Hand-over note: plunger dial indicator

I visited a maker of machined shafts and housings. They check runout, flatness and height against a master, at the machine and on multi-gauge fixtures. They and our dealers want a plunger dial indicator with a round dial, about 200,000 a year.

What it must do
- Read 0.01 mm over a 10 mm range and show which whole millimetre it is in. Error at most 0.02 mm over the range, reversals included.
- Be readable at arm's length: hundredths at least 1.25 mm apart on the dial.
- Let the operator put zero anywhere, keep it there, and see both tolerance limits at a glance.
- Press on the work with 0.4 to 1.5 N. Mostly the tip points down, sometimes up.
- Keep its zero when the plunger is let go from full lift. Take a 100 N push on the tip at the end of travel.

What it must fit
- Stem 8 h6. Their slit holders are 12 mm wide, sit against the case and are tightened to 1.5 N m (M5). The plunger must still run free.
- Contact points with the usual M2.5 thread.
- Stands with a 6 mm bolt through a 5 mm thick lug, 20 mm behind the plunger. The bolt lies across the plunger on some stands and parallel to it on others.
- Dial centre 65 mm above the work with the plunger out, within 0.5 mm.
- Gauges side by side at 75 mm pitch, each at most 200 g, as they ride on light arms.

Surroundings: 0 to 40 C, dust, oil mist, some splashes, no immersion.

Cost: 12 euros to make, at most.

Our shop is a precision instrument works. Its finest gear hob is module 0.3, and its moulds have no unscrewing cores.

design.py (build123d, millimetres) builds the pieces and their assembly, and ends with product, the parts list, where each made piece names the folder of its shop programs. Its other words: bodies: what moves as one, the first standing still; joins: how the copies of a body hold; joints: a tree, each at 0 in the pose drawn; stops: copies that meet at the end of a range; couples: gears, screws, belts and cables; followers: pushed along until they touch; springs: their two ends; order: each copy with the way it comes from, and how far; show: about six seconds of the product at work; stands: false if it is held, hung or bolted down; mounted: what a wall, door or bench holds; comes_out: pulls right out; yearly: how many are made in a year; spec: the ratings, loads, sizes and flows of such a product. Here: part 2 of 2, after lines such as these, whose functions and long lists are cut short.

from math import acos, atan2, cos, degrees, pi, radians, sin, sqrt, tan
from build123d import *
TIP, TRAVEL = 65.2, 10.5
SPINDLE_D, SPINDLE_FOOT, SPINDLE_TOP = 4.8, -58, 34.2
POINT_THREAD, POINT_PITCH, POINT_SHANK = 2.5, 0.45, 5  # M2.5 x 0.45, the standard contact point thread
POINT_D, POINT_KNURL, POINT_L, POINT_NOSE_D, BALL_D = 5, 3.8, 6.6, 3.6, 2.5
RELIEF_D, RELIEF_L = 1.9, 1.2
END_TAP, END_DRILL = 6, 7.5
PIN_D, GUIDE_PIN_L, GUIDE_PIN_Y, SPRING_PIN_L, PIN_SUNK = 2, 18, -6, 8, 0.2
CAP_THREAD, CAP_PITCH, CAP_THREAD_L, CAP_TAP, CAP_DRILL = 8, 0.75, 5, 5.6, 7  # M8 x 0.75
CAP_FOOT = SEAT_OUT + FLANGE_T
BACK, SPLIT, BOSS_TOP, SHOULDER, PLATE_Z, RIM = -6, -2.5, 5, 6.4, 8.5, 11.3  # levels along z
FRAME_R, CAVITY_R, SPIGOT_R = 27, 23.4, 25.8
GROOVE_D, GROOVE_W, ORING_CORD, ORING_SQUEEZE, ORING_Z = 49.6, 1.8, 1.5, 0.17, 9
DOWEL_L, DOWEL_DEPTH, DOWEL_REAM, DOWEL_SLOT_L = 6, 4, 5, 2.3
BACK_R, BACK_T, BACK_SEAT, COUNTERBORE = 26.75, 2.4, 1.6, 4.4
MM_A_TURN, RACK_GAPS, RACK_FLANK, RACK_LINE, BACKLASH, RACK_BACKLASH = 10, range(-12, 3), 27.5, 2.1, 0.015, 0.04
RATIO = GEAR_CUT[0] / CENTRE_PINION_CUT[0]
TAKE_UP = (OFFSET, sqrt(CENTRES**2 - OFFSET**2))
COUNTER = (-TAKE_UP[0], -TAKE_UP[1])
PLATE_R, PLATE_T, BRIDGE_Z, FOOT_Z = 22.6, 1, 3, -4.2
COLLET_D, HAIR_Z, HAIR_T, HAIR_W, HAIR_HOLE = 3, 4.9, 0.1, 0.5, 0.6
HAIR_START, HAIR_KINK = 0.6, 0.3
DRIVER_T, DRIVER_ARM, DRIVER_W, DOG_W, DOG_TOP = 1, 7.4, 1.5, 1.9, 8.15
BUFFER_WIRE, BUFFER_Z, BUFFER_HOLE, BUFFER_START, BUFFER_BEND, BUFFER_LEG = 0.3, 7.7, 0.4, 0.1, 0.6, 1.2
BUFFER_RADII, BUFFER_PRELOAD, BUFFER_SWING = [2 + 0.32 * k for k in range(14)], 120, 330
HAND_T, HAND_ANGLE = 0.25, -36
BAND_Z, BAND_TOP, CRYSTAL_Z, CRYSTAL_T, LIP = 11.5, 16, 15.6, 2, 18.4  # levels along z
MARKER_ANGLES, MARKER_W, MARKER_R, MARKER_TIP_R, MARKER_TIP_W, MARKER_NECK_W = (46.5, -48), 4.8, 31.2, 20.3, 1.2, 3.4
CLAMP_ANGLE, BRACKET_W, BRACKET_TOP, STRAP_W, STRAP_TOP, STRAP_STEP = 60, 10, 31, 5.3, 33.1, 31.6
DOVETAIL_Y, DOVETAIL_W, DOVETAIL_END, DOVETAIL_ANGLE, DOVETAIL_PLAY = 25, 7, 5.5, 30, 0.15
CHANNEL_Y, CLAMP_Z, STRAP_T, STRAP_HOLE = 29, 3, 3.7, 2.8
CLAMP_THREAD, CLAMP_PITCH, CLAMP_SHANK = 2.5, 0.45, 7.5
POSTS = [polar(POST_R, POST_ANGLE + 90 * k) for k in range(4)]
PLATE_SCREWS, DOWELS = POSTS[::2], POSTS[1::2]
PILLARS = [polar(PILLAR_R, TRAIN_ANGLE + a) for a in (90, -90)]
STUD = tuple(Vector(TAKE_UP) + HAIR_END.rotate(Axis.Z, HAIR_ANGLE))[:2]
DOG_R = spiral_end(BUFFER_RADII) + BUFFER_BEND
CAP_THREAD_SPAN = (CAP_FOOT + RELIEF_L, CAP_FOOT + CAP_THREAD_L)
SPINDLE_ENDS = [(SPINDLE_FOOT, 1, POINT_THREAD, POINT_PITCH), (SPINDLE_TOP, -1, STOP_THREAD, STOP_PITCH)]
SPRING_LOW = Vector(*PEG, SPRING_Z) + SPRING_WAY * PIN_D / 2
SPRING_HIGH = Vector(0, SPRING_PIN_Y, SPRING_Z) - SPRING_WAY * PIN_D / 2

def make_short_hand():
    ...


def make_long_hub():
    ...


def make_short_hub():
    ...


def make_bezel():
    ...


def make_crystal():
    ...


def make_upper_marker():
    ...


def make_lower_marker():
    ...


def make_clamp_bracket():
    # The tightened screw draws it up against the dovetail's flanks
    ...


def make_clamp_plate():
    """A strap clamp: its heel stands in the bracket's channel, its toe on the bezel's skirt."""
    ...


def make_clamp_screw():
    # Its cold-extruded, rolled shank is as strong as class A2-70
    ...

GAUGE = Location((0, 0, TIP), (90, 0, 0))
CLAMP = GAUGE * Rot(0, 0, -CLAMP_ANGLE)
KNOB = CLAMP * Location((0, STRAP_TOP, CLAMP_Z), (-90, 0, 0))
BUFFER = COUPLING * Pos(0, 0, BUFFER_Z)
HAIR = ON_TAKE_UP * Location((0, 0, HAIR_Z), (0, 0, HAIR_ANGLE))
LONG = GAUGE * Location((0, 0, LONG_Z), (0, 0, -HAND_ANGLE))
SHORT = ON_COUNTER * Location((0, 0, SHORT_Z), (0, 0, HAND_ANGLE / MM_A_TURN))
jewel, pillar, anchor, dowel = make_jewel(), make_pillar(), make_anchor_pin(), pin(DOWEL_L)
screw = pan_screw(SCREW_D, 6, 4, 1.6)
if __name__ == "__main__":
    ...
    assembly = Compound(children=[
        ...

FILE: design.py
        LONG * make_long_hub(),  # Long hub-1
        SHORT * make_short_hand(),  # Short hand-1
        SHORT * make_short_hub(),  # Short hub-1
        GAUGE * Pos(0, 0, ORING_Z) * Torus((GROOVE_D + ORING_CORD) / 2, ORING_CORD / 2),  # O-ring-1
        GAUGE * make_bezel(),  # Bezel-1

        GAUGE * Pos(0, 0, CRYSTAL_Z) * make_crystal(),  # Crystal-1
        GAUGE * Rot(0, 0, -MARKER_ANGLES[0]) * make_upper_marker(),  # Upper marker-1
        GAUGE * Rot(0, 0, -MARKER_ANGLES[1]) * make_lower_marker(),  # Lower marker-1
        CLAMP * make_clamp_bracket(),  # Clamp bracket-1
        CLAMP * make_clamp_plate(),  # Clamp plate-1
        KNOB * make_clamp_screw(),  # Clamp screw-1
        *[GAUGE * Pos(*p, PLATE_Z + PLATE_T) * screw for p in PLATE_SCREWS],  # Plate screw
        *[GAUGE * Pos(*p, PLATE_Z - DOWEL_DEPTH) * dowel for p in DOWELS],  # Dowel
        *[GAUGE * Location((*p, BACK - BACK_SEAT), (180, 0, 0)) * screw for p in POSTS],  # Back screw
        *[GAUGE * Location((*p, BRIDGE_Z), (180, 0, 0)) * screw for p in PILLARS],  # Bridge screw
    ])


def spot(*point, on=GAUGE):
    return list((on * Pos(*point)).position)


def made(name, material, finish, **more):
    return {name: {"folder": name.lower().replace(" ", "_").replace("-", "_"), "material": material, "finish": finish, **more}}


def thread(male, d, pitch, start, end):
    return {"male": male, "d": d, "pitch": pitch, "from": list(start), "to": list(end)}


def put(copies, way, travel=30):
    return {"put": copies.split(", "), "from": way, "travel": travel}


def pulled(place):
    """The way out for a spiral spring: its leg leaves the arbor's hole first."""
    return list((place * Pos(1, 0, 0)).position - place.position)


def hinge(name, on, at, **more):
    return {"name": name, "type": "hinge", "on": on, "moves": name, "at": spot(*at, 0), "axis": FRONT, **more}


FRONT, REAR, ABOVE, BELOW = [0, -1, 0], [0, 1, 0], [0, 0, 1], [0, 0, -1]
OUTWARD, *MARKER_WAYS = [[sin(radians(a)), 0, cos(radians(a))] for a in (CLAMP_ANGLE, *MARKER_ANGLES)]
BLACK, WHITE, DARK = "#20252e plastic", "#e2e3e8 paint", "#2e2826 paint"

product = {
    "name": "Dial indicator 0.01 x 10 mm",
    "yearly": 200000,
    "pieces": {
        **made("Frame", "zinc", "#b4b8bc paint"),
        **made("Back", "zinc", "#b4b8bc paint"),
        **made("Stem", "stainless steel 420", "stainless steel"),
        **made("Lower bush", "phosphor bronze", "bronze"),
        **made("Upper bush", "phosphor bronze", "bronze", threads=[thread(True, CAP_THREAD, CAP_PITCH, *[(0, 0, z) for z in CAP_THREAD_SPAN])]),
        **made("Cap", "acetal (POM)", BLACK, threads=[thread(False, CAP_THREAD, CAP_PITCH, (0, 0, CAP_FOOT), (0, 0, CAP_FOOT + CAP_TAP))]),
        **made("Spindle", "stainless steel 420", "stainless steel", threads=[thread(False, d, p, (0, 0, z), (0, 0, z + way * END_TAP)) for z, way, d, p in SPINDLE_ENDS]),
        **made("Contact point", "alloy steel 42CrMo4", "nickel", threads=[thread(True, POINT_THREAD, POINT_PITCH, (0, 0, POINT_SHANK), (0, 0, RELIEF_L))]),
        **made("Return spring", "spring steel", "steel"),
        **made("Main plate", "brass C260", "brass"),
        **made("Bridge", "brass C260", "brass"),
        **made("Pillar", "brass C260", "brass", set=True),
        **made("Rack pinion", "stainless steel 420", "stainless steel"),
        **made("Large gear", "stainless steel 304", "stainless steel"),
        **made("Gear hub", "brass C260", "brass", set=True),
        **made("Driver", "stainless steel 304", "stainless steel"),
        **made("Buffer spring", "spring steel", "steel", flexible=True),
        **made("Centre pinion", "stainless steel 420", "stainless steel"),
        **made("Take-up arbor", "stainless steel 420", "stainless steel"),
        **made("Take-up gear", "brass C260", "brass"),
        **made("Hairspring", "phosphor bronze", "bronze", flexible=True),
        **made("Inner dial", "aluminium 5052-H32", WHITE, inside="black paint"),
        **made("Outer dial", "aluminium 5052-H32", WHITE, inside="black paint"),
        **made("Dial spring", "stainless spring steel 301", "stainless steel", flexible=True),
        **made("Long hand", "aluminium 5052-H32", DARK),
        **made("Short hand", "aluminium 5052-H32", DARK),
        **made("Long hub", "brass C260", "bronze", set=True),
        **made("Short hub", "brass C260", "bronze", set=True),
        **made("Bezel", "PBT-GF30", BLACK),
        **made("Crystal", "acrylic", "clear"),
        **made("Upper marker", "acetal (POM)", BLACK, flexible=True),
        **made("Lower marker", "acetal (POM)", BLACK, flexible=True),
        **made("Clamp bracket", "sintered stainless steel", "stainless steel", threads=[thread(False, CLAMP_THREAD, CLAMP_PITCH, (0, CHANNEL_Y, CLAMP_Z), (0, DOVETAIL_Y + DOVETAIL_PLAY, CLAMP_Z))]),
        **made("Clamp plate", "sintered stainless steel", "stainless steel"),
        **made("Clamp screw", "stainless steel 304", "stainless steel", threads=[thread(True, CLAMP_THREAD, CLAMP_PITCH, (0, 0, -CLAMP_SHANK), (0, 0, -1))]),
        "Ball": {"bought": "tungsten carbide ball 2.5, grade 25", "material": "tungsten carbide", "finish": "chrome", "grams": 0.12},
        "Stop screw": {"bought": "ISO7045 M3x5"},
        "Plate screw": {"bought": "ISO7045 M2x6"},
        "Back screw": {"bought": "ISO7045 M2x6"},
        "Bridge screw": {"bought": "ISO7045 M2x6"},
        "Guide pin": {"bought": "grooved pin 2 x 18, taper grooved, alloy steel 45 HRC, ISO 8744", "material": "steel", "finish": "steel"},
        "Spring anchor pin": {"bought": "grooved pin with neck 2 x 8, alloy steel 45 HRC, DIN 1469", "material": "steel", "finish": "steel"},
        "Dowel": {"bought": "ISO2338 2x6"},
        "Stud": {"bought": "grooved pin 1.6 x 6, round head, steel, ISO 8746", "material": "mild steel", "finish": "zinc steel"},
        "Jewel": {"bought": "flanged ruby hole jewel 1 x 2 x 1.2", "material": "ruby", "finish": "#a01838 plastic", "grams": 0.01},
        "O-ring": {"bought": "O-ring 49 x 1.5, NBR 50 Shore A, greased", "material": "rubber NBR", "finish": "black rubber"},
    },

    "bodies": {
        "frame": ["Frame-1"],
        "spindle": ["Spindle-1", "Contact point-1", "Ball-1", "Stop screw-1", "Guide pin-1", "Spring anchor pin-1"],
        "counter": ["Rack pinion-1", "Driver-1", "Buffer spring-1", "Short hub-1", "Short hand-1"],
        "wheel": ["Large gear-1", "Gear hub-1"],
        "pointer": ["Centre pinion-1", "Long hub-1", "Long hand-1"],
        "take-up": ["Take-up arbor-1", "Take-up gear-1"],
        "bezel": ["Bezel-1", "Crystal-1", "Outer dial-1"],
        "upper limit": ["Upper marker-1"],
        "lower limit": ["Lower marker-1"],
        "clamp": ["Clamp screw-1"],
    },

    "joins": [
        ["Stem-1", "Frame-1", "press"], ["Upper bush-1", "Frame-1", "press"], ["Lower bush-1", "Stem-1", "glue"],
        ["Ball-1", "Contact point-1", "press"], ["Guide pin-1", "Spindle-1", "press"], ["Spring anchor pin-1", "Spindle-1", "press"],
        *[[c, "Frame-1", "press"] for c in ("Spring anchor pin-2", "Dowel-1", "Dowel-2")],
        *[[f"Jewel-{k}", "Main plate-1" if k < 4 else "Bridge-1", "press"] for k in range(1, 7)],
        ["Pillar-1", "Main plate-1", "stake"], ["Pillar-2", "Main plate-1", "stake"], ["Stud-1", "Main plate-1", "press"], ["Hairspring-1", "Stud-1", "glue"],
        ["Gear hub-1", "Large gear-1", "stake"], ["Driver-1", "Rack pinion-1", "press"], ["Take-up gear-1", "Take-up arbor-1", "press"],
        ["Long hub-1", "Long hand-1", "stake"], ["Short hub-1", "Short hand-1", "stake"],
        ["Long hub-1", "Centre pinion-1", "press"], ["Short hub-1", "Rack pinion-1", "press"],
        ["Crystal-1", "Bezel-1", "glue"], ["Outer dial-1", "Bezel-1", "glue"],
        ["Stop screw-1", "Spindle-1", "glue"], *[[f"Plate screw-{k}", "Frame-1", "glue"] for k in (1, 2)], *[[f"Bridge screw-{k}", f"Pillar-{k}", "glue"] for k in (1, 2)],
    ],
    "joints": [
        {"name": "lift", "type": "slide", "on": "frame", "moves": "spindle", "at": spot(0, 0, 0), "axis": ABOVE, "range": [0, TRAVEL]},
        hinge("counter", "frame", COUNTER),
        hinge("wheel", "counter", COUNTER, range=[-BUFFER_SWING, 0]),
        hinge("pointer", "frame", (0, 0)),
        hinge("take-up", "frame", TAKE_UP),
        {"name": "clamp", "type": "screw", "on": "frame", "moves": "clamp", "at": spot(0, 0, 0, on=KNOB), "axis": OUTWARD, "pitch": CLAMP_PITCH, "range": [0, 3600], "comes_out": True},
        hinge("bezel", "frame", (0, 0), after={"clamp": 180}, holds_by=["Clamp plate-1", "Bezel-1"]),
        hinge("upper limit", "bezel", (0, 0), holds_by=["Upper marker-1", "Bezel-1"]),
        hinge("lower limit", "bezel", (0, 0), holds_by=["Lower marker-1", "Bezel-1"]),
    ],
    "stops": [{"joint": "lift", "at": 0, "between": ["Stop screw-1", "Upper bush-1"]},
              {"joint": "lift", "at": TRAVEL, "between": ["Spring anchor pin-1", "Upper bush-1"]}],
    "couples": [{"follows": "counter", "drive": "lift", "ratio": 360 / MM_A_TURN, "between": ["Rack pinion-1", "Spindle-1"]},
                {"follows": "pointer", "drive": "counter", "ratio": -RATIO, "between": ["Centre pinion-1", "Large gear-1"]},
                {"follows": "take-up", "drive": "pointer", "ratio": -1 / RATIO, "between": ["Take-up gear-1", "Centre pinion-1"]}],
    "followers": [{"joint": "wheel", "between": ["Large gear-1", "Driver-1"], "toward": 1}],
    "springs": [{"copy": "Return spring-1", "from": ["frame", spot(SPRING_LOW)], "to": ["spindle", spot(SPRING_HIGH)]},
                {"copy": "Hairspring-1", "from": ["take-up", spot(HAIR_START, 0, 0, on=HAIR)], "to": ["frame", spot(*STUD, HAIR_Z)]},
                {"copy": "Buffer spring-1", "from": ["counter", spot(BUFFER_START, 0, 0, on=BUFFER)], "to": ["wheel", spot(DOG_R, -DOG_W / 2, 0, on=BUFFER)]}],
    "order": [
        {"put": ["Frame-1"]},
        {"group": "stem", "steps": [{"put": ["Stem-1"]}, put("Lower bush-1", BELOW)]},
        put("@stem", BELOW), put("Upper bush-1", ABOVE), put("Spindle-1", BELOW, 100),
        {"put": ["Guide pin-1"], "path": [[-GUIDE_PIN_L - 0.5, 0, 0], [0, 20, 0]]},
        put("Spring anchor pin-1, Spring anchor pin-2", REAR), put("Stop screw-1", ABOVE),
        {"group": "point", "steps": [{"put": ["Contact point-1"]}, put("Ball-1", BELOW)]},
        put("@point", BELOW), put("Return spring-1", REAR),
        {"group": "wheel", "steps": [{"put": ["Gear hub-1"]}, put("Large gear-1", REAR, 8)]},
        {"group": "coupling", "steps": [{"put": ["Rack pinion-1"]}, put("@wheel", FRONT), put("Driver-1", FRONT),
                                        {"put": ["Buffer spring-1"], "path": [pulled(BUFFER), [0, -10, 0]]}]},
        {"group": "take-up", "steps": [{"put": ["Take-up arbor-1"]}, {"put": ["Hairspring-1"], "path": [pulled(HAIR), [0, 10, 0]]}, put("Take-up gear-1", FRONT)]},
        {"group": "bridge", "steps": [{"put": ["Bridge-1"]}, put("Jewel-4, Jewel-5, Jewel-6", FRONT)]},
        # The hairspring's eye is cemented on its stud in the open, beside the gear, before the bridge goes on
        {"group": "movement", "steps": [{"put": ["Main plate-1"]}, put("Jewel-1, Jewel-2, Jewel-3, Pillar-1, Pillar-2", REAR), put("Stud-1", FRONT),
                                        *[put(c, REAR) for c in ("Centre pinion-1", "@coupling", "@take-up", "@bridge", "Bridge screw-1, Bridge screw-2")]]},
        {"put": ["@movement"], "path": [[-1, 0, 0], [0, -30, 0]]},
        put("Dowel-1, Dowel-2", FRONT), put("Plate screw-1, Plate screw-2", FRONT), put("Inner dial-1", FRONT),
        {"group": "short hand", "steps": [{"put": ["Short hub-1"]}, put("Short hand-1", REAR, 1.2)]},
        {"group": "long hand", "steps": [{"put": ["Long hub-1"]}, put("Long hand-1", REAR, 1.2)]},
        {"group": "bezel", "steps": [{"put": ["Bezel-1"]}, put("Outer dial-1", REAR)]},
        # The back is still off as the hands go on, and an anvil stands under the bridge
        *[put(c, FRONT) for c in ("O-ring-1", "Dial spring-1", "@bezel", "@short hand", "@long hand", "Crystal-1")],
        put("Clamp bracket-1", REAR), put("Back-1", REAR), put("Back screw-1, Back screw-2, Back screw-3, Back screw-4", REAR),
        put("Cap-1", ABOVE), put("Clamp plate-1", OUTWARD), put("Clamp screw-1", OUTWARD), *[put(f"{limit} marker-1", way) for limit, way in zip(("Upper", "Lower"), MARKER_WAYS)],
    ],
    "show": [{"move": {"lift": 1.1}, "seconds": 1.2}, {"move": {"lift": 6.1}, "seconds": 2}, {"move": {"lift": 0}, "seconds": 1.5},
             {"move": {"clamp": 180}, "seconds": 0.5}, {"move": {"bezel": -HAND_ANGLE}, "seconds": 0.8}, {"move": {"clamp": 0, "upper limit": 20, "lower limit": -20}, "seconds": 0.7}],
    "stands": False,
    "mounted": ["Stem-1"],
    "spec": {"size": [None, None, 114], "grams": 181, "mates": [["Spindle-1", "M2.5"]],
             "work": [{"drive": "lift", "by": "finger", "out": "pointer", "travel": 360 * TRAVEL}],
             "loads": [{"on": "Contact point-1", "newtons": 100, "way": ABOVE, "at": spot(0, SPINDLE_FOOT - POINT_L, 0)}, {"joint": "clamp", "newton_metres": 0.2},
                       {"on": "Frame-1", "newtons": 100, "way": [1, 0, 0], "at": spot(-FRAME_R, 0, 0)}]},
}
